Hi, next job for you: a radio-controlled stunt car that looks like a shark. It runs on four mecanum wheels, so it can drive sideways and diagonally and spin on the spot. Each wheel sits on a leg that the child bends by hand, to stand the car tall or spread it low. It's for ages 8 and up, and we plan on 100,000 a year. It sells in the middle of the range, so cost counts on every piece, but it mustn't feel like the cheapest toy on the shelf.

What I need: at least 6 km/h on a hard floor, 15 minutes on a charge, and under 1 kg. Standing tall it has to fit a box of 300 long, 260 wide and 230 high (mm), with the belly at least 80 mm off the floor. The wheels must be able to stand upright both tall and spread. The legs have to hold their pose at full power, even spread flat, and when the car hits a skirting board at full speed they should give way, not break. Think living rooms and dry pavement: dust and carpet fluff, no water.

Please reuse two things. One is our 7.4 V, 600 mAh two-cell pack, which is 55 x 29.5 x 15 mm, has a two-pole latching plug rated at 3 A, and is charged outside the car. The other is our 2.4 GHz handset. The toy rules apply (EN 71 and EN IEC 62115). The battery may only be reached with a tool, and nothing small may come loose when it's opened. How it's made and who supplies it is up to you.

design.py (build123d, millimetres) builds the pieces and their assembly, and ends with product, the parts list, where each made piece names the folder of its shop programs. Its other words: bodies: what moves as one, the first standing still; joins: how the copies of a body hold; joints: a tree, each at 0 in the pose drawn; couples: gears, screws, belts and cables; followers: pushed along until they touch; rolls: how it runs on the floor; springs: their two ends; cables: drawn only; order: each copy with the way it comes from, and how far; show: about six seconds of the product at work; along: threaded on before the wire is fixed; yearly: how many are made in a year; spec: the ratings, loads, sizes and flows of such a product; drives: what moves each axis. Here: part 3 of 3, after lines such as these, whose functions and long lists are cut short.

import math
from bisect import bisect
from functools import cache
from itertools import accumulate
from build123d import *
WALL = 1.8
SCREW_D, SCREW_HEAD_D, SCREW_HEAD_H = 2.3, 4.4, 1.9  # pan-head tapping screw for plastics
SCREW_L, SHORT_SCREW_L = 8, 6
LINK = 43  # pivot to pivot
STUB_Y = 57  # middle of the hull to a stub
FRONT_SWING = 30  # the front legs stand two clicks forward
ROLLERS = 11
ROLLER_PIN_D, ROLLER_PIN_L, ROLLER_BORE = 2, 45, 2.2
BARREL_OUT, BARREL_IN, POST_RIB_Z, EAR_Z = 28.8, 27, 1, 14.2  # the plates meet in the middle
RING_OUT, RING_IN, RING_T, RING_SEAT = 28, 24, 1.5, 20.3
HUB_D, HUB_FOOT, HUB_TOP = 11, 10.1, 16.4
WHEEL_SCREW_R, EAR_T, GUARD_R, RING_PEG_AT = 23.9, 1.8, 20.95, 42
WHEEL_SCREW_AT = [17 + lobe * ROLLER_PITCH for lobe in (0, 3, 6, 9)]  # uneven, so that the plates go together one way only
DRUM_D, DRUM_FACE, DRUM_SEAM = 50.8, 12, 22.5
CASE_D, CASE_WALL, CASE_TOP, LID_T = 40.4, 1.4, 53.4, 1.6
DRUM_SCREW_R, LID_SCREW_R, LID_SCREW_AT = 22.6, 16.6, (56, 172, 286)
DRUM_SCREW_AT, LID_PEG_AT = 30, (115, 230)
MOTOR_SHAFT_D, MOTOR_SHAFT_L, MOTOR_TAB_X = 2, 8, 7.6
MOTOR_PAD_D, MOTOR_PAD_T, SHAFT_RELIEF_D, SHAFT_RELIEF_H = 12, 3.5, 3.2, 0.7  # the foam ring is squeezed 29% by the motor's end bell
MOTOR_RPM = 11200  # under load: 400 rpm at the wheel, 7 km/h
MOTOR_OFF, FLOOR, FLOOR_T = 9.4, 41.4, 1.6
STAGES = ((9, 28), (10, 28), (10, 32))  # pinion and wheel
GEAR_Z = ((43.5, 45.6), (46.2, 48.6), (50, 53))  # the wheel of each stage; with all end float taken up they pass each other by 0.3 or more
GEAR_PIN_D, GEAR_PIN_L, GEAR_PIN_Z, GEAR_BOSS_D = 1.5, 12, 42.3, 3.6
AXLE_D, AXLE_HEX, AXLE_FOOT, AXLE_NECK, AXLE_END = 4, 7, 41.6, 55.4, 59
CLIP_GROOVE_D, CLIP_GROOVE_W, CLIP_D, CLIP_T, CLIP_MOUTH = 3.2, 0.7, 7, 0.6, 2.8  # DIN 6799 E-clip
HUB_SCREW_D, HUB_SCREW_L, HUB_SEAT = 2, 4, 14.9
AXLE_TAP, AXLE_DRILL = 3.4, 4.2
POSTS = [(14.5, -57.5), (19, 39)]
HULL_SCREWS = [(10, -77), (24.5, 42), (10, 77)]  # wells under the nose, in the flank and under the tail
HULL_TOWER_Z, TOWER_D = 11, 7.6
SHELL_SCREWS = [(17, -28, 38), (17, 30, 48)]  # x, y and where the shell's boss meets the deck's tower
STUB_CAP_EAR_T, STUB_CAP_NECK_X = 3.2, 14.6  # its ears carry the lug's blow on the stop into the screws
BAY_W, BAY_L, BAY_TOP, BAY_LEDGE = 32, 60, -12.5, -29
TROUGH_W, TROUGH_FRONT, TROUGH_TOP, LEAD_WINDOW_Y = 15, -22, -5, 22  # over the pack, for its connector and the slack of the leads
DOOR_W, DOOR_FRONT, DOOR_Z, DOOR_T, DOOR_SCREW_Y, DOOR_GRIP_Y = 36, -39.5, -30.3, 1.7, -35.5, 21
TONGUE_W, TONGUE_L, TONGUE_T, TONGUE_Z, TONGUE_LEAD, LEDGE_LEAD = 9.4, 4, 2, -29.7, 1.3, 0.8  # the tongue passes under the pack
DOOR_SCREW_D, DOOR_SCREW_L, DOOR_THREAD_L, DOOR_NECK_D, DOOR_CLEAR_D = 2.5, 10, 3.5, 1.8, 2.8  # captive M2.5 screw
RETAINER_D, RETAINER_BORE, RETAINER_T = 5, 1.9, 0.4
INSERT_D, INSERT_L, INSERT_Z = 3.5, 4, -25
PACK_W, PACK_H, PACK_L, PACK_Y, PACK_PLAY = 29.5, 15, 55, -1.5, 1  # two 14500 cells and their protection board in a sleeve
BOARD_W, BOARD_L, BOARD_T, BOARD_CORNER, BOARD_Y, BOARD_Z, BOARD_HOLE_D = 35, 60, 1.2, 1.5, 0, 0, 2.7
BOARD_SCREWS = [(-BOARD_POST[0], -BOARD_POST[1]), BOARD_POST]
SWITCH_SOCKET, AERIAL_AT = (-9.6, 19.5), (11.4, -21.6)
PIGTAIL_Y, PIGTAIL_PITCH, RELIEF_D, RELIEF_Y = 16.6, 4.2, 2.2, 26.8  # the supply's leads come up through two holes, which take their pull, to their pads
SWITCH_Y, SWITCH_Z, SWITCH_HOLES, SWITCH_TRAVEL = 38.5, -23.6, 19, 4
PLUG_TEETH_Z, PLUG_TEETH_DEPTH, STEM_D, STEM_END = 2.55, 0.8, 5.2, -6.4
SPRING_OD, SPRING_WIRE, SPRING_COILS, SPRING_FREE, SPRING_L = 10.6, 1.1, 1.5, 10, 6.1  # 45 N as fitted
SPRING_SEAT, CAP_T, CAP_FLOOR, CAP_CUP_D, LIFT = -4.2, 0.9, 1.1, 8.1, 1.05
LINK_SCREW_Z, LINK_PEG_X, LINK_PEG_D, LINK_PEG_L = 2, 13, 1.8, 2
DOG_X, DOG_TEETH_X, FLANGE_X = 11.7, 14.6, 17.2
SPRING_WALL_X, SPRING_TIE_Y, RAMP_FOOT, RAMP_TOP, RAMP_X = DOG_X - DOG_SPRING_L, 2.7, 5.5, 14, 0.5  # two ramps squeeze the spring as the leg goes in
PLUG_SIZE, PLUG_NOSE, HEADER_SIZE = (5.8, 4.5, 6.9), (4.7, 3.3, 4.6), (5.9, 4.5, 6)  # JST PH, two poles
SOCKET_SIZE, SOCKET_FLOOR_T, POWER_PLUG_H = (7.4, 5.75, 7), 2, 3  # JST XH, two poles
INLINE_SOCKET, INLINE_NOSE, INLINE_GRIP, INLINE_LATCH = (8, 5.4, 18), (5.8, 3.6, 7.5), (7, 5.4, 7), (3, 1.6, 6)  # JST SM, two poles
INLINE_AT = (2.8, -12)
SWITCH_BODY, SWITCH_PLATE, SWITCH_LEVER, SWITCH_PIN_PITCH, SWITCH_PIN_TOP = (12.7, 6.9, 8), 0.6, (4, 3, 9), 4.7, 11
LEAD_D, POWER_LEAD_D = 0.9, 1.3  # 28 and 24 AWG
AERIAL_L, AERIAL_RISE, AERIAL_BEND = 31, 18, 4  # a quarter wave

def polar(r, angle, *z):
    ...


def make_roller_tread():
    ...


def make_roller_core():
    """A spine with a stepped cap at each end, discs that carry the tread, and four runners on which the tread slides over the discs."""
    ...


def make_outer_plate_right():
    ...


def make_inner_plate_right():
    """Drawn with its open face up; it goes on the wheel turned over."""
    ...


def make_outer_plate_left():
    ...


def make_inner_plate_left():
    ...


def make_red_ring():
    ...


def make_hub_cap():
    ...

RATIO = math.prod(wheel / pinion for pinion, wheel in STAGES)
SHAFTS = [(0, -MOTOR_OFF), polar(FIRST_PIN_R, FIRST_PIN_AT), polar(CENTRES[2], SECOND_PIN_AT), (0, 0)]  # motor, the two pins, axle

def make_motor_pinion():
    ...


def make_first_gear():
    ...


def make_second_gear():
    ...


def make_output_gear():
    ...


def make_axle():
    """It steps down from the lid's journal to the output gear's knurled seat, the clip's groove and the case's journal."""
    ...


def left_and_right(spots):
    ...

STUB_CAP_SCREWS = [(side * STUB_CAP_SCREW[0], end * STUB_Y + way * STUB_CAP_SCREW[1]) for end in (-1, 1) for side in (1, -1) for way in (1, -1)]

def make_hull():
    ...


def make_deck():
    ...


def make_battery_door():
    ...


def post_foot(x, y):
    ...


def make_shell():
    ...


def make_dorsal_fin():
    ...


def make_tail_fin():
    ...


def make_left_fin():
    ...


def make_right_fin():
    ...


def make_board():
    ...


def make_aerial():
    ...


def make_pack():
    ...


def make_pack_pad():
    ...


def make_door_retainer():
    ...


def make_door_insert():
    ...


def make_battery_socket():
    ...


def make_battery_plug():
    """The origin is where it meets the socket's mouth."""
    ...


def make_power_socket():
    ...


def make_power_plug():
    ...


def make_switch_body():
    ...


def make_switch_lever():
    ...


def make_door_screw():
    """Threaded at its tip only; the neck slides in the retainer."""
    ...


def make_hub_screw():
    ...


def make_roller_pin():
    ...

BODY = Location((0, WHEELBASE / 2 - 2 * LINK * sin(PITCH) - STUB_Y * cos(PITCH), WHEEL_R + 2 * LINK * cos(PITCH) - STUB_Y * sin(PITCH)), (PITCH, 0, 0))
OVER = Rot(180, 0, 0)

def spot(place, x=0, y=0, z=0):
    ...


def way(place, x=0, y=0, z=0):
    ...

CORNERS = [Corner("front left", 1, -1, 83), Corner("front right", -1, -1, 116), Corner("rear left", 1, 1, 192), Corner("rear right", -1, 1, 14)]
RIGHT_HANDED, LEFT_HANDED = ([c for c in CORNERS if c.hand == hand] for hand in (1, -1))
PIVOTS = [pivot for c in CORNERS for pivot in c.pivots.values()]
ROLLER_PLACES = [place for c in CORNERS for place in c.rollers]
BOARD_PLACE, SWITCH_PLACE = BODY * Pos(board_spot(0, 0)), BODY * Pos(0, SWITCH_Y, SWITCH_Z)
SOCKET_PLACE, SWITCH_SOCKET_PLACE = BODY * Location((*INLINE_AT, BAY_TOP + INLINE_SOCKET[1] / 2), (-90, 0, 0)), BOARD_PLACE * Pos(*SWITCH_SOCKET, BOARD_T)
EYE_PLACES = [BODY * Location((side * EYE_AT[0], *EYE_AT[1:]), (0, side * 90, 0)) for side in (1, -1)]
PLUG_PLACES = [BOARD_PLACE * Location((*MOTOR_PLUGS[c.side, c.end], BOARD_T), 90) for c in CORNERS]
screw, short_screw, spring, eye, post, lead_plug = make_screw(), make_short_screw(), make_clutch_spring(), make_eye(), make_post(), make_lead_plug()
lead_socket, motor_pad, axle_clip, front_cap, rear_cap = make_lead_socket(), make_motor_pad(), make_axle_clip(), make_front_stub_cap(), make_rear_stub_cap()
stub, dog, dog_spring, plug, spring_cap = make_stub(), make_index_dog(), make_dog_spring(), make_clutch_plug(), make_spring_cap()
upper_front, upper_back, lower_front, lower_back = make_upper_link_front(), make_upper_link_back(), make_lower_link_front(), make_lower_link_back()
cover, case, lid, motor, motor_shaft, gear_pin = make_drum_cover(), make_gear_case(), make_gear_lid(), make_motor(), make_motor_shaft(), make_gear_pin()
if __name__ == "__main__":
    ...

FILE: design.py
    pinion, first_gear, second_gear, output_gear, axle = make_motor_pinion(), make_first_gear(), make_second_gear(), make_output_gear(), make_axle()
    outer_right, outer_left, inner_right, inner_left = make_outer_plate_right(), make_outer_plate_left(), make_inner_plate_right(), make_inner_plate_left()
    tread, core, roller_pin, ring, hub_cap, hub_screw = make_roller_tread(), make_roller_core(), make_roller_pin(), make_red_ring(), make_hub_cap(), make_hub_screw()
    assembly = Compound(children=[
        BODY * make_hull(),  # Hull-1
        BODY * make_deck(),  # Deck-1
        BODY * make_shell(),  # Shell-1
        BODY * make_dorsal_fin(),  # Dorsal fin-1
        BODY * make_tail_fin(),  # Tail fin-1
        BODY * make_left_fin(),  # Left fin-1
        BODY * make_right_fin(),  # Right fin-1
        *[place * eye for place in EYE_PLACES],  # Eye
        *[BODY * Pos(x, y, post_foot(x, y)) * post for x, y in left_and_right(POSTS)],  # Post
        *[BODY * Pos(x, y, HULL_TOWER_Z - WALL) * OVER * screw for x, y in left_and_right(HULL_SCREWS)],  # Hull screw
        *[BODY * Pos(x, y, z - WALL) * OVER * screw for x, y, z in left_and_right(SHELL_SCREWS)],  # Shell screw
        BODY * make_battery_door(),  # Battery door-1
        BODY * Pos(0, DOOR_SCREW_Y, DOOR_Z - DOOR_T) * OVER * make_door_screw(),  # Door screw-1
        BODY * Pos(0, DOOR_SCREW_Y, DOOR_Z - RETAINER_T) * make_door_retainer(),  # Door retainer-1
        BODY * Pos(0, DOOR_SCREW_Y, INSERT_Z + INSERT_L) * make_door_insert(),  # Door insert-1
        BODY * Pos(0, PACK_Y, DOOR_Z) * make_pack_pad(),  # Battery pad-1
        BODY * Pos(0, PACK_Y, BAY_TOP - PACK_H / 2) * make_pack(),  # Battery pack-1
        BOARD_PLACE * make_board(),  # Receiver board-1
        *[BOARD_PLACE * Pos(x, y, BOARD_T) * short_screw for x, y in BOARD_SCREWS],  # Board screw
        BOARD_PLACE * Location((*AERIAL_AT, BOARD_T), 180) * make_aerial(),  # Aerial-1
        *[place * lead_socket for place in PLUG_PLACES],  # Lead socket
        *[place * Pos(0, 0, HEADER_SIZE[2]) * lead_plug for place in PLUG_PLACES],  # Lead plug
        SOCKET_PLACE * make_battery_socket(),  # Battery socket-1
        SOCKET_PLACE * Pos(0, 0, INLINE_SOCKET[2]) * make_battery_plug(),  # Battery plug-1
        SWITCH_SOCKET_PLACE * make_power_socket(),  # Switch socket-1
        SWITCH_SOCKET_PLACE * Pos(0, 0, SOCKET_FLOOR_T) * make_power_plug(),  # Switch plug-1
        SWITCH_PLACE * make_switch_body(),  # Switch body-1
        SWITCH_PLACE * Pos(-SWITCH_TRAVEL / 2, 0) * make_switch_lever(),  # Switch lever-1
        *[SWITCH_PLACE * Pos(side * SWITCH_HOLES / 2, 0, SWITCH_PLATE) * short_screw for side in (1, -1)],  # Switch screw
        *[c.dog * dog for c in CORNERS],  # Index dog
        *[c.dog * Pos(0, 0, SPRING_WALL_X) * dog_spring for c in CORNERS],  # Dog spring
        *[c.stub * stub for c in CORNERS],  # Stub
        *[c.cap * front_cap for c in CORNERS if c.end < 0],  # Front stub cap
        *[c.cap * rear_cap for c in CORNERS if c.end > 0],  # Rear stub cap
        *[BODY * Pos(x, y, STUB_CAP_EAR_T) * screw for x, y in STUB_CAP_SCREWS],  # Stub cap screw
        *[c.upper * upper_front for c in CORNERS],  # Upper link front
        *[c.upper * OVER * upper_back for c in CORNERS],  # Upper link back
        *[c.lower * lower_front for c in CORNERS],  # Lower link front
        *[c.lower * OVER * lower_back for c in CORNERS],  # Lower link back
        *[link * OVER * Pos(LINK / 2, 0, LINK_SCREW_Z) * screw for c in CORNERS for link in (c.upper, c.lower)],  # Link screw
        *[pivot * plug for pivot in PIVOTS],  # Clutch plug
        *[pivot * Pos(0, 0, SPRING_SEAT - SPRING_L) * spring for pivot in PIVOTS],  # Clutch spring
        *[pivot * spring_cap for pivot in PIVOTS],  # Spring cap
        *[pivot * Pos(0, 0, STEM_END - CAP_FLOOR) * OVER * screw for pivot in PIVOTS],  # Clutch screw
        *[c.drum * cover for c in CORNERS],  # Drum cover
        *[c.drum * case for c in CORNERS],  # Gear case
        *[c.drum * lid for c in CORNERS],  # Gear lid
        *[c.drum * Pos(polar(DRUM_SCREW_R, DRUM_SCREW_AT + 120 * k, DRUM_SEAM + WALL)) * screw for c in CORNERS for k in range(3)],  # Drum screw
        *[c.drum * Pos(polar(LID_SCREW_R, at, CASE_TOP + LID_T)) * screw for c in CORNERS for at in LID_SCREW_AT],  # Lid screw
        *[c.drum * Pos(*SHAFTS[0], FLOOR) * motor for c in CORNERS],  # Motor

        *[c.drum * Pos(*SHAFTS[0], DRUM_FACE + WALL) * motor_pad for c in CORNERS],  # Motor pad
        *[c.shafts[0] * Pos(0, 0, FLOOR) * motor_shaft for c in CORNERS],  # Motor shaft
        *[c.shafts[0] * pinion for c in CORNERS],  # Motor pinion
        *[c.shafts[1] * first_gear for c in CORNERS],  # First gear
        *[c.shafts[2] * second_gear for c in CORNERS],  # Second gear
        *[c.drum * Pos(*at, GEAR_PIN_Z) * gear_pin for c in CORNERS for at in SHAFTS[1:3]],  # Gear pin
        *[c.shafts[3] * output_gear for c in CORNERS],  # Output gear
        *[c.shafts[3] * axle for c in CORNERS],  # Axle
        *[c.shafts[3] * Pos(0, 0, GEAR_Z[2][0] - (CLIP_GROOVE_W + CLIP_T) / 2) * axle_clip for c in CORNERS],  # Axle clip
        *[c.wheel * outer_right for c in RIGHT_HANDED],  # Outer plate right
        *[c.wheel * outer_left for c in LEFT_HANDED],  # Outer plate left
        *[c.wheel * OVER * inner_right for c in RIGHT_HANDED],  # Inner plate right
        *[c.wheel * OVER * inner_left for c in LEFT_HANDED],  # Inner plate left
        *[c.wheel * Pos(polar(WHEEL_SCREW_R, c.hand * at, -EAR_Z - EAR_T)) * OVER * screw for c in CORNERS for at in WHEEL_SCREW_AT],  # Wheel screw
        *[c.wheel * Location((0, 0, RING_SEAT), (c.hand - 1) * RING_PEG_AT) * ring for c in CORNERS],  # Red ring
        *[c.wheel * Pos(0, 0, HUB_SEAT) * hub_screw for c in CORNERS],  # Hub screw
        *[c.wheel * Pos(0, 0, HUB_TOP) * hub_cap for c in CORNERS],  # Hub cap
        *[place * tread for place in ROLLER_PLACES],  # Roller tread
        *[place * core for place in ROLLER_PLACES],  # Roller core
        *[place * Pos(0, 0, -ROLLER_PIN_L / 2) * roller_pin for place in ROLLER_PLACES],  # Roller pin
    ])


# ---------------------------------------------------------------- the product

DARK, BLACK, GREY, RED, PALE = "#45474a plastic", "#2c2d2f plastic", "#b4b8ba plastic", "#e8281e plastic", "#e4e6e8 plastic"
ACETAL, NYLON = "acetal (POM)", "PA6-GF30"
MOULDED = {
    "Hull": ("ABS", DARK), "Deck": ("ABS", DARK), "Shell": ("ABS", "#34373a plastic"), "Battery door": ("ABS", DARK), "Eye": ("ABS", RED), "Post": ("ABS", GREY),
    "Dorsal fin": ("PVC", GREY), "Tail fin": ("PVC", GREY), "Left fin": ("PVC", GREY), "Right fin": ("PVC", GREY),
    "Front stub cap": ("ABS", DARK), "Rear stub cap": ("ABS", DARK), "Stub": (NYLON, DARK), "Index dog": (ACETAL, PALE), "Clutch plug": (ACETAL, DARK), "Spring cap": (ACETAL, DARK),
    "Upper link front": (NYLON, DARK), "Upper link back": (NYLON, DARK), "Lower link front": ("ABS", DARK), "Lower link back": ("ABS", DARK),
    "Drum cover": ("ABS", BLACK), "Gear case": ("PA6", BLACK), "Gear lid": (ACETAL, BLACK),
    "Motor pinion": (ACETAL, PALE), "First gear": ("PA6", PALE), "Second gear": (ACETAL, PALE), "Output gear": ("PA6", PALE),
    "Outer plate right": ("ABS", DARK), "Outer plate left": ("ABS", DARK), "Inner plate right": ("ABS", DARK), "Inner plate left": ("ABS", DARK),
    "Red ring": ("ABS", RED), "Hub cap": ("TPE", "#45474a rubber"), "Roller core": ("PP", PALE), "Roller tread": ("TPE", "#38393b rubber"),
}
MOTOR = "small brushed DC motor 130, 7.4 V, 15000 rpm, 1.2 A stalled, knurled shaft, with 100 nF across its terminals and a 0.4 A PTC protector in its end bell"  # the knurl is drawn smooth
SWITCH = "panel slide switch SPDT 3 A, 4 mm travel, lever 9"
POWER_CONNECTOR, INLINE_CONNECTOR, LEAD_CONNECTOR = "JST XH 2-pin connector 3 A", "JST SM 2-pin latching in-line connector 3 A", "JST PH 2-pin connector 2 A"
pieces = {
    **{name: {"folder": name.lower().replace(" ", "_"), "material": material, "finish": finish} for name, (material, finish) in MOULDED.items()},
    "Axle": {"folder": "axle", "material": "cold-heading steel C10C", "finish": "zinc steel", "threads": [{"male": False, "d": HUB_SCREW_D, "pitch": 0.4, "from": [0, 0, AXLE_END], "to": [0, 0, AXLE_END - AXLE_TAP]}]},
    **{f"{name} spring": {"folder": f"{name.lower()}_spring", "material": "spring steel", "finish": "steel"} for name in ("Clutch", "Dog")},
    "Receiver board": {"folder": "receiver_board", "material": "FR4", "finish": "green"},
    **{f"{name} screw": {"bought": f"TAPPING {SCREW_D}x{SCREW_L}", "finish": "blackened steel"} for name in ("Hull", "Shell", "Stub cap", "Link", "Clutch", "Drum", "Lid", "Wheel")},
    **{f"{name} screw": {"bought": f"TAPPING {SCREW_D}x{SHORT_SCREW_L}"} for name in ("Board", "Switch")},
    "Hub screw": {"bought": f"ISO7045 M{HUB_SCREW_D}x{HUB_SCREW_L}"},  # it carries a patch of thread locker
    "Door screw": {"bought": f"captive pan head screw M{DOOR_SCREW_D} x {DOOR_SCREW_L}, necked shank, cross recess", "material": "steel", "finish": "blackened steel", "grams": 0.4,
                   "threads": [{"male": True, "d": DOOR_SCREW_D, "pitch": 0.45, "from": [0, 0, DOOR_THREAD_L - DOOR_SCREW_L], "to": [0, 0, -DOOR_SCREW_L]}]},
    "Door retainer": {"bought": f"push-on retaining clip for an M{DOOR_SCREW_D} captive screw", "material": "spring steel", "finish": "steel", "grams": 0.05, "flexible": True},  # its sprung prongs are drawn as a plain bore
    "Door insert": {"bought": f"INSERT M{DOOR_SCREW_D}x{INSERT_L}"},
    "Axle clip": {"bought": f"DIN6799 {CLIP_GROOVE_D}"},
    "Motor pad": {"bought": f"self-adhesive EVA foam ring {MOTOR_PAD_D} x 6.5 x {MOTOR_PAD_T}", "material": "foam", "finish": "black foam", "grams": 0.03},
    "Roller pin": {"bought": f"hard-drawn steel model axle {ROLLER_PIN_D} x {ROLLER_PIN_L}", "material": "spring steel", "finish": "steel", "grams": 1.1},
    "Gear pin": {"bought": f"ISO2338 {GEAR_PIN_D}x{GEAR_PIN_L}"},
    "Motor": {"bought": MOTOR, "material": "steel", "finish": "zinc steel", "grams": 16.5},
    "Motor shaft": {"bought": MOTOR, "material": "steel", "finish": "steel", "grams": 0.8},
    "Battery pack": {"bought": "lithium-ion battery pack 2S 7.4 V 600 mAh with protection board, thermistor and leads", "material": "lithium cells", "finish": "#2f6fc0 plastic", "grams": 40},
    "Battery pad": {"bought": "self-adhesive soft PU foam pad 24 x 40 x 4", "material": "foam", "finish": "black foam", "grams": 0.3},
    "Switch socket": {"bought": f"{POWER_CONNECTOR}, board header", "material": "PA6", "finish": "white plastic", "grams": 0.3},
    "Switch plug": {"bought": f"{POWER_CONNECTOR}, plug on its leads", "material": "PA6", "finish": "white plastic", "grams": 0.2},
    "Battery socket": {"bought": f"{INLINE_CONNECTOR}, socket on a flying lead", "material": "PA6", "finish": "black plastic", "grams": 0.6},
    "Battery plug": {"bought": f"{INLINE_CONNECTOR}, plug on the pack's leads", "material": "PA6", "finish": "black plastic", "grams": 0.4},
    "Aerial": {"bought": f"2.4 GHz wire aerial, solid copper {AERIAL_L} long in its sleeve", "material": "copper", "finish": "white plastic", "grams": 0.1},
    "Lead socket": {"bought": f"{LEAD_CONNECTOR}, board header", "material": "PA6", "finish": "white plastic", "grams": 0.2},
    "Lead plug": {"bought": f"{LEAD_CONNECTOR}, keyed plug crimped on its leads", "material": "PA6", "finish": "white plastic", "grams": 0.1},
    "Switch body": {"bought": SWITCH, "material": "steel", "finish": "zinc steel", "grams": 1.8},
    "Switch lever": {"bought": SWITCH, "material": ACETAL, "finish": "black plastic", "grams": 0.3},
}


def copies(name, count, corner=0):
    """The copies of a piece of which each corner has count."""
    return [f"{name}-{corner * count + k + 1}" for k in range(count)]


def put(what, source=None, travel=30):
    step = {"put": what if isinstance(what, list) else [what]}
    return step if source is None else {**step, "from": source, "travel": travel}


def wire(d, colour, *through):
    return {"d": d, "finish": f"{colour} plastic", "through": [list(point) for point in through]}


def motor_lead(c, pole, plug_place):
    """One of a motor's two wires: from its plug through dog and stub, round the outside of each pivot's stem, to its terminal."""
    body = lambda link: f"{c.name} {link}"
    apart, out, down, bow = c.ahead * pole * 0.52, c.out, c.down, STEM_D / 2 + 2.1
    lean = way(c.drum, 1).dot(down)
    turn = [] if pole == c.end else [(body("drum"), spot(c.drum, -lean * 2, -1.6, 15.2), way(c.drum, -lean, -0.3))]
    tab = lean * MOTOR_TAB_X * (-1 if turn else 1)
    return wire(LEAD_D, "red" if pole > 0 else "black",
                ("frame", spot(plug_place, pole * -1, 0, HEADER_SIZE[2] + PLUG_SIZE[2] - PLUG_NOSE[2]), UP),
                ("frame", spot(BODY, c.side * (4 + pole * c.end * 0.6), c.end * (STUB_Y - 14), RAMP_TOP + 5), way(BODY, -c.side * 0.3, c.end)),
                ("frame", spot(BODY, c.side * 0.9, c.end * STUB_Y - pole * 0.52, RAMP_TOP - 3), UP * -1),
                ("frame", spot(BODY, c.side * 0.9, c.end * STUB_Y - pole * 0.52, 5), UP * -1),
                ("frame", spot(c.dog, 0, 0, SPRING_WALL_X + LIFT) + apart, out),
                (body("stub"), c.hip - out * 24 + apart, out),
                (body("stub"), c.hip - out * 9 - down * 4.2 + apart, out),
                (body("upper link"), c.hip - down * bow + apart, out),
                (body("upper link"), c.hip + out * bow + apart, down),
                (body("upper link"), c.hip + down * LINK / 2 + out * 4.9 + apart, down),
                (body("upper link"), c.hip + down * LINK * 3 / 4 - out * 3.5 + apart, down),  # 8 mm of slack for the knee
                (body("upper link"), c.knee + out * bow + apart, down),
                (body("lower link"), c.knee + down * (LINK / 2 + 1) + out * 4.9 + apart, down),
                (body("lower link"), c.ankle - down * 8 - out * 3 + apart, down - out * 0.5),
                (body("drum"), c.ankle - out * bow + apart, down),
                (body("drum"), c.ankle + down * bow + apart, out),
                (body("drum"), c.ankle + down * 4 + out * 10.5 + apart, out),
                *turn,
                (body("drum"), spot(c.drum, tab, 1 - MOTOR_OFF, 15.2), way(c.drum, 0, -1)))


def pack_lead(colour, pin):
    """From the pack's rear end up into the trough, and to its plug."""
    x, end, level = INLINE_AT[0] + pin, PACK_Y + PACK_L / 2, BAY_TOP + INLINE_SOCKET[1] / 2
    return wire(POWER_LEAD_D, colour, ("frame", spot(BODY, x, end - 0.2, BAY_TOP - PACK_H + 4), AFT + UP), ("frame", spot(BODY, x, end + 2, BAY_TOP - 3), UP), ("frame", spot(BODY, x, end - 4, level), AFT * -1),
                ("frame", spot(SOCKET_PLACE, pin, 0, INLINE_SOCKET[2] + INLINE_GRIP[2]), AFT * -1))


def supply_lead(colour, pole):
    """The car's flying lead: from its pad over to the relief hole, down into the trough, forward and round to the socket. It lets the socket come 40 mm out of the belly."""
    x, lane, level = pole * PIGTAIL_PITCH / 2, 1.8 - TROUGH_W / 2, BAY_TOP + INLINE_SOCKET[1] / 2 - pole * 0.8
    return wire(POWER_LEAD_D, colour, ("frame", spot(BOARD_PLACE, x, PIGTAIL_Y, BOARD_T), UP), ("frame", spot(BOARD_PLACE, x, (PIGTAIL_Y + RELIEF_Y) / 2, BOARD_T + 5), AFT), ("frame", spot(BOARD_PLACE, x, RELIEF_Y, BOARD_T), UP * -1),
                ("frame", spot(BOARD_PLACE, x, RELIEF_Y, -1.5), UP * -1), ("frame", spot(BODY, x / 2 - 2.5, LEAD_WINDOW_Y - 1, level + 2.2), AFT * -1), ("frame", spot(BODY, lane, 8, level), AFT * -1),
                ("frame", spot(BODY, lane, INLINE_AT[1] - 2, level), AFT * -1), ("frame", spot(BODY, -1, INLINE_AT[1] - 6.5, level), way(BODY, 1)), ("frame", spot(SOCKET_PLACE, pole * 1.25), AFT))


UP, AFT = way(BODY, 0, 0, 1), way(BODY, 0, 1)
bodies = {"frame": ["Hull-1"], "switch lever": ["Switch lever-1"]}
joints = [{"name": "switch", "type": "slide", "on": "frame", "moves": "switch lever", "at": SWITCH_PLACE.position, "axis": [1, 0, 0], "range": [0, SWITCH_TRAVEL]}]
joins = [
    *([name, "Shell-1", "glue"] for name in ("Dorsal fin-1", "Tail fin-1", "Left fin-1", "Right fin-1", *copies("Eye", 2), *copies("Post", 4))),
    *([name, "Receiver board-1", "solder"] for name in (*copies("Lead socket", 4), "Switch socket-1", "Aerial-1")),  # their pins pass through the board
    ["Battery plug-1", "Battery socket-1", "press"], ["Switch plug-1", "Switch socket-1", "press"],  # sprung contacts and a latch hold them
    *([plug_copy, socket_copy, "press"] for plug_copy, socket_copy in zip(copies("Lead plug", 4), copies("Lead socket", 4))),
    ["Battery pad-1", "Battery door-1", "glue"], ["Door insert-1", "Hull-1", "press"], ["Door retainer-1", "Battery door-1", "glue"], ["Battery socket-1", "Battery pack-1", "rests"],
]
couples, followers, springs, drives, cables, legs, wheels, tyres = [], [], [], [], [], [], [], []

for n, c in enumerate(CORNERS):
    one, own = lambda name: f"{name}-{n + 1}", lambda name: f"{c.name} {name}"
    hand, twin = ("right", RIGHT_HANDED.index(c) + 1) if c.hand > 0 else ("left", LEFT_HANDED.index(c) + 1)
    outer_plate, inner_plate = f"Outer plate {hand}-{twin}", f"Inner plate {hand}-{twin}"
    link_screws, gear_pins = copies("Link screw", 2, n), copies("Gear pin", 2, n)
    lid_screws, wheel_screws = copies("Lid screw", len(LID_SCREW_AT), n), copies("Wheel screw", len(WHEEL_SCREW_AT), n)
    stub_cap_copy = f"{'Front' if c.end < 0 else 'Rear'} stub cap-{n % 2 + 1}"
    treads, cores, pins = (copies(f"Roller {name}", ROLLERS, n) for name in ("tread", "core", "pin"))
    clutches = list(zip(*(copies(name, 3, n) for name in ("Clutch plug", "Clutch spring", "Spring cap", "Clutch screw"))))
    bodies |= {
        own("dog"): [one("Index dog")], own("stub"): [one("Stub"), clutches[0][1]],
        own("upper link"): [one("Upper link front"), one("Upper link back"), link_screws[0]],
        own("lower link"): [one("Lower link front"), one("Lower link back"), link_screws[1], clutches[1][1], clutches[2][1]],
        own("drum"): [one("Drum cover"), one("Gear case"), one("Gear lid"), one("Motor"), one("Motor pad"), *gear_pins, *copies("Drum screw", 3, n), *lid_screws],
        own("rotor"): [one("Motor shaft"), one("Motor pinion")], own("first gear"): [one("First gear")], own("second gear"): [one("Second gear")],
        own("wheel"): [one("Axle"), one("Output gear"), one("Axle clip"), outer_plate, inner_plate, one("Red ring"), one("Hub screw"), one("Hub cap"), *wheel_screws, *pins],
    }
    joins += [[one("Motor pinion"), one("Motor shaft"), "press"], [one("Output gear"), one("Axle"), "press"], [one("Red ring"), outer_plate, "glue"], [one("Hub cap"), outer_plate, "press"],
              [one("Axle clip"), one("Axle"), "snap"], [one("Motor pad"), one("Drum cover"), "glue"],
              *([soft, hard, "press"] for soft, hard in zip(treads, cores)), *([pin, plate, "snap"] for pin in pins for plate in (outer_plate, inner_plate))]

    # The swivel, held by its sprung dog: a detent that a hand or a crash clicks over. With both legs on their stops the wheels are still 20 apart
    lifting, straight = c.down.cross(c.out), {own("hip"): 90, own("ankle"): 90}
    joints += [{"name": own("swivel"), "type": "hinge", "on": "frame", "moves": own("stub"), "at": spot(c.dog, 0, 0, FLANGE_X + 6), "axis": [1, 0, 0], "range": sorted((c.swing, c.swing + c.end * 180)), "after": straight, "lifted": True,
                "holds_by": [one("Index dog"), one("Stub")]},
               {"name": own("dog lift"), "type": "slide", "on": "frame", "moves": own("dog"), "at": spot(c.dog, 0, 0, DOG_X), "axis": c.out * -1, "range": [0, LIFT]}]
    followers.append({"joint": own("dog lift"), "between": [one("Index dog"), one("Stub")], "toward": -1})
    springs.append({"copy": one("Dog spring"), "from": ["frame", spot(c.dog, 0, 0, SPRING_WALL_X)], "to": [own("dog"), spot(c.dog, 0, 0, DOG_X)]})

    # Hip, knee and ankle, each held by its sprung plug: parent, child, fork, toothed tongue, axis, range and what moves first
    hinges = [("stub", "upper link", "stub", one("Upper link front" if c.end < 0 else "Upper link back"), lifting, [0, 180], {own("ankle"): 90}),
              ("upper link", "lower link", "lower link", one("Upper link front"), lifting, [-90, 90], straight),
              ("lower link", "drum", "lower link", one("Drum cover"), lifting * -1, [0, 180], {own("hip"): 90})]
    pinning = []
    for (name, pivot), (plug_copy, spring_copy, cap_copy, screw_copy), (parent, child, fork, tongue, axis, span, after) in zip(c.pivots.items(), clutches, hinges):
        bodies[own(f"{name} plug")] = [plug_copy, cap_copy, screw_copy]
        joints += [{"name": own(name), "type": "hinge", "on": own(parent), "moves": own(child), "at": pivot.position, "axis": axis, "range": span, "after": after, "lifted": True, "holds_by": [plug_copy, tongue]},
                   {"name": own(f"{name} click"), "type": "slide", "on": own(fork), "moves": own(f"{name} plug"), "at": pivot.position, "axis": way(pivot, 0, 0, 1), "range": [0, LIFT]}]
        followers.append({"joint": own(f"{name} click"), "between": [plug_copy, tongue], "toward": -1})
        springs.append({"copy": spring_copy, "from": [own(fork), spot(pivot, 0, 0, SPRING_SEAT)], "to": [own(f"{name} plug"), spot(pivot, 0, 0, SPRING_SEAT - SPRING_L)]})
        pinning.append([put(plug_copy, way(pivot, 0, 0, 1), 20), *(put(name, way(pivot, 0, 0, -1), 15) for name in (spring_copy, cap_copy, screw_copy))])

    # The drive: 28 to 1 from the motor to the wheel; rated at 0.3 A, peak at the current limit
    train = [("rotor", one("Motor pinion")), ("first gear", one("First gear")), ("second gear", one("Second gear")), ("wheel", one("Output gear"))]
    joints += [{"name": own(name), "type": "hinge", "on": own("drum"), "moves": own(name), "at": spot(shaft, 0, 0, GEAR_Z[1][0]), "axis": [1, 0, 0]} for (name, _), shaft in zip(train, c.shafts)]
    couples += [{"follows": own(fast), "drive": own(slow), "ratio": -wheel / pinion, "between": [small, large]} for (fast, small), (slow, large), (pinion, wheel) in reversed(list(zip(train, train[1:], STAGES)))]
    drives.append({"joint": own("wheel"), "by": [one("Motor"), one("Motor shaft")], "rated": 0.02, "peak": 0.06, "speed": MOTOR_RPM / RATIO * 6, "brake": False})
    for k, place in enumerate(c.rollers):
        bodies[own(f"roller {k + 1}")] = [treads[k], cores[k]]
        joints.append({"name": own(f"roller {k + 1}"), "type": "hinge", "on": own("wheel"), "moves": own(f"roller {k + 1}"), "at": place.position, "axis": way(place, 0, 0, 1)})
    tyres.append([own("wheel"), *treads])
    cables += [motor_lead(c, pole, PLUG_PLACES[n]) for pole in (1, -1)]

    outward, inward, behind = c.out, c.out * -1, way(c.upper, 0, 0, -1)
    ahead, upper, lower = behind * -1, *([one(f"{link} link {half}") for half in ("back", "front")] for link in ("Upper", "Lower"))
    legs += [
        {"group": own("motor"), "steps": [put([one("Motor"), one("Motor shaft")]), put(one("Motor pinion"), outward, 10)]},
        {"group": own("lid"), "steps": [put(one("Gear lid")), put(one("Axle"), outward, 20), put(one("Output gear"), inward, 15), put(one("Axle clip"), way(c.shafts[3], -1), 8)]},
        # The lead's two tinned ends go through the cover's tongue, are knotted behind it against pull, and are soldered to the motor, red to its marked terminal
        {"group": own("cover"), "steps": [put(one("Drum cover")), put(one("Motor pad"), outward, 15)]},
        {"group": own("drum"), "steps": [put(one("Gear case")), put(gear_pins, outward, 15), put(one("First gear"), outward, 15), put(one("Second gear"), outward, 15), put("@" + own("lid"), outward, 15),
                                         put(lid_screws, outward, 10), put("@" + own("motor"), inward), put("@" + own("cover"), inward, 12), put(copies("Drum screw", 3, n), outward, 40)]},
        {"group": own("leg"), "steps": [
            put(lower[0]), put("@" + own("drum"), ahead, 40), put(upper[0], ahead, 15),  # the lead is now laid in the two open halves, round the sleeves
            put(upper[1], ahead, 15), put(lower[1], ahead, 15), put(link_screws, behind, 15), *pinning[2], *pinning[1],
            put(one("Stub"), inward, 20), *pinning[0], put(one("Index dog"), inward, 10), put(one("Dog spring"), inward, 10)]},  # stub, dog and spring go on over the lead's plug
        put("@" + own("leg"), UP, 25), put(stub_cap_copy, UP, 20), put(copies("Stub cap screw", 2, n), UP, 20), put(one("Lead plug"), UP, 10),  # one leg at a time: its cap holds it
    ]
    wheels += [
        *({"group": own(f"roller {k + 1}"), "steps": [put(cores[k]), put(treads[k], way(place, 0, 0, 1), 40), put(pins[k], way(place, 0, 0, 1), 45)]} for k, place in enumerate(c.rollers)),
        {"group": own("wheel"), "steps": [put(outer_plate), put(["@" + own(f"roller {k + 1}") for k in range(ROLLERS)], inward, 40), put(inner_plate, inward, 25), put(wheel_screws, inward, 15),
                                          put(one("Red ring"), outward, 10)]},
        put("@" + own("wheel"), outward, 40), put(one("Hub screw"), outward, 10), put(one("Hub cap"), outward, 10),
    ]

DOWN = UP * -1
order = [
    put("Hull-1"), put("Door insert-1", UP, 40),
    put(["Switch body-1", "Switch lever-1"], UP, 40), put(copies("Switch screw", 2), UP, 40),
    {"group": "board", "steps": [put("Receiver board-1"), put([*copies("Lead socket", 4), "Switch socket-1", "Aerial-1"], UP, 10)]},
    put("@board", UP), put(copies("Board screw", 2), UP, 20), put("Switch plug-1", UP, 10),  # the flying lead's socket drops through the window into the bay
    *legs,
    {"group": "top", "steps": [put("Shell-1"), put(["Dorsal fin-1", "Tail fin-1", *copies("Post", 4)], UP, 40), put(["Left fin-1", "Eye-1"], [1, 0, 0], 10), put(["Right fin-1", "Eye-2"], [-1, 0, 0], 10),
                               put("Deck-1", DOWN, 50), put(copies("Shell screw", 4), DOWN, 60)]},
    put("@top", UP), put(copies("Hull screw", 2 * len(HULL_SCREWS)), DOWN, 45),
    *wheels,
    {"group": "connector", "steps": [put("Battery socket-1"), put("Battery plug-1", AFT, 12)]},  # joined outside the car, then tucked in
    put("@connector", DOWN), put("Battery pack-1", DOWN),
    {"group": "door", "steps": [put("Battery door-1"), put(["Battery pad-1", "Door retainer-1"], UP, 5)]},
    {"put": ["@door"], "path": [AFT * -(TONGUE_L + 0.5), DOWN * 10]}, put("Door screw-1", DOWN, 12),
]

# Rails. 7.4 V from the pack, 3 A at most: in-line connector, flying lead to J1, resettable fuse, switch on J2, then the two DRV8847 bridges on their thermal pads.
# 3.3 V, 30 mA, from the regulator: the nRF24L01+ radio and the CH32V003 controller, which mixes the sticks for the four wheels and stops them when the signal is lost.
# Motors, each limited to 0.75 A by its shunt: front left on J3 and rear left on J5 from U3, front right on J4 and rear right on J6 from U4; two leads each, through the legs.
# The controller reads each shunt and cuts a motor that stays at the limit for 2 s, until the stick is let go; the PTC in each motor backs this up.
cables += [
    pack_lead("red", -1.25), pack_lead("black", 1.25), supply_lead("red", -1), supply_lead("black", 1),
    *(wire(POWER_LEAD_D, "red", ("frame", spot(SWITCH_PLACE, pin, 0, SWITCH_PIN_TOP), UP), ("frame", spot(SWITCH_PLACE, pin, 0, 34), UP), ("frame", spot(SWITCH_SOCKET_PLACE, x, 0, SOCKET_SIZE[2] + POWER_PLUG_H), DOWN))
      for pin, x in ((0, -1.25), (SWITCH_PIN_PITCH, 1.25))),  # the lever joins these two pins when it is slid to the car's left
]


def stance(hip, knee, rear_swivel):
    """All four legs set alike, with the wheels upright."""
    return {f"{c.name} {name}": angle for c in CORNERS for name, angle in (("hip", hip), ("knee", knee), ("ankle", hip + knee), ("swivel", rear_swivel * (c.end > 0)))}


product = {
    "name": "Shark stunt car with mecanum wheels",
    "yearly": 100000,
    "pieces": pieces, "bodies": bodies, "joins": joins, "joints": joints, "couples": couples, "followers": followers, "springs": springs, "drives": drives, "cables": cables, "order": order,
    "rolls": {"along": [0, -1, 0], "wheels": tyres},  # it also runs sideways and spins on the spot
    "show": [
        {"move": {"switch": SWITCH_TRAVEL}, "seconds": 0.3},
        {"move": {"roll": 300}, "seconds": 1.5},
        {"move": {f"{c.name} wheel": 360 * c.hand for c in CORNERS}, "seconds": 1.2},
        {"move": stance(90, -45, FRONT_SWING), "seconds": 1.3},
        {"move": stance(0, 0, 0), "seconds": 1.1},
        {"move": {"roll": 0}, "seconds": 1.2},
    ],
    "spec": {"grams": 780, "volts": 7.4, "run_hours": 0.25},
}
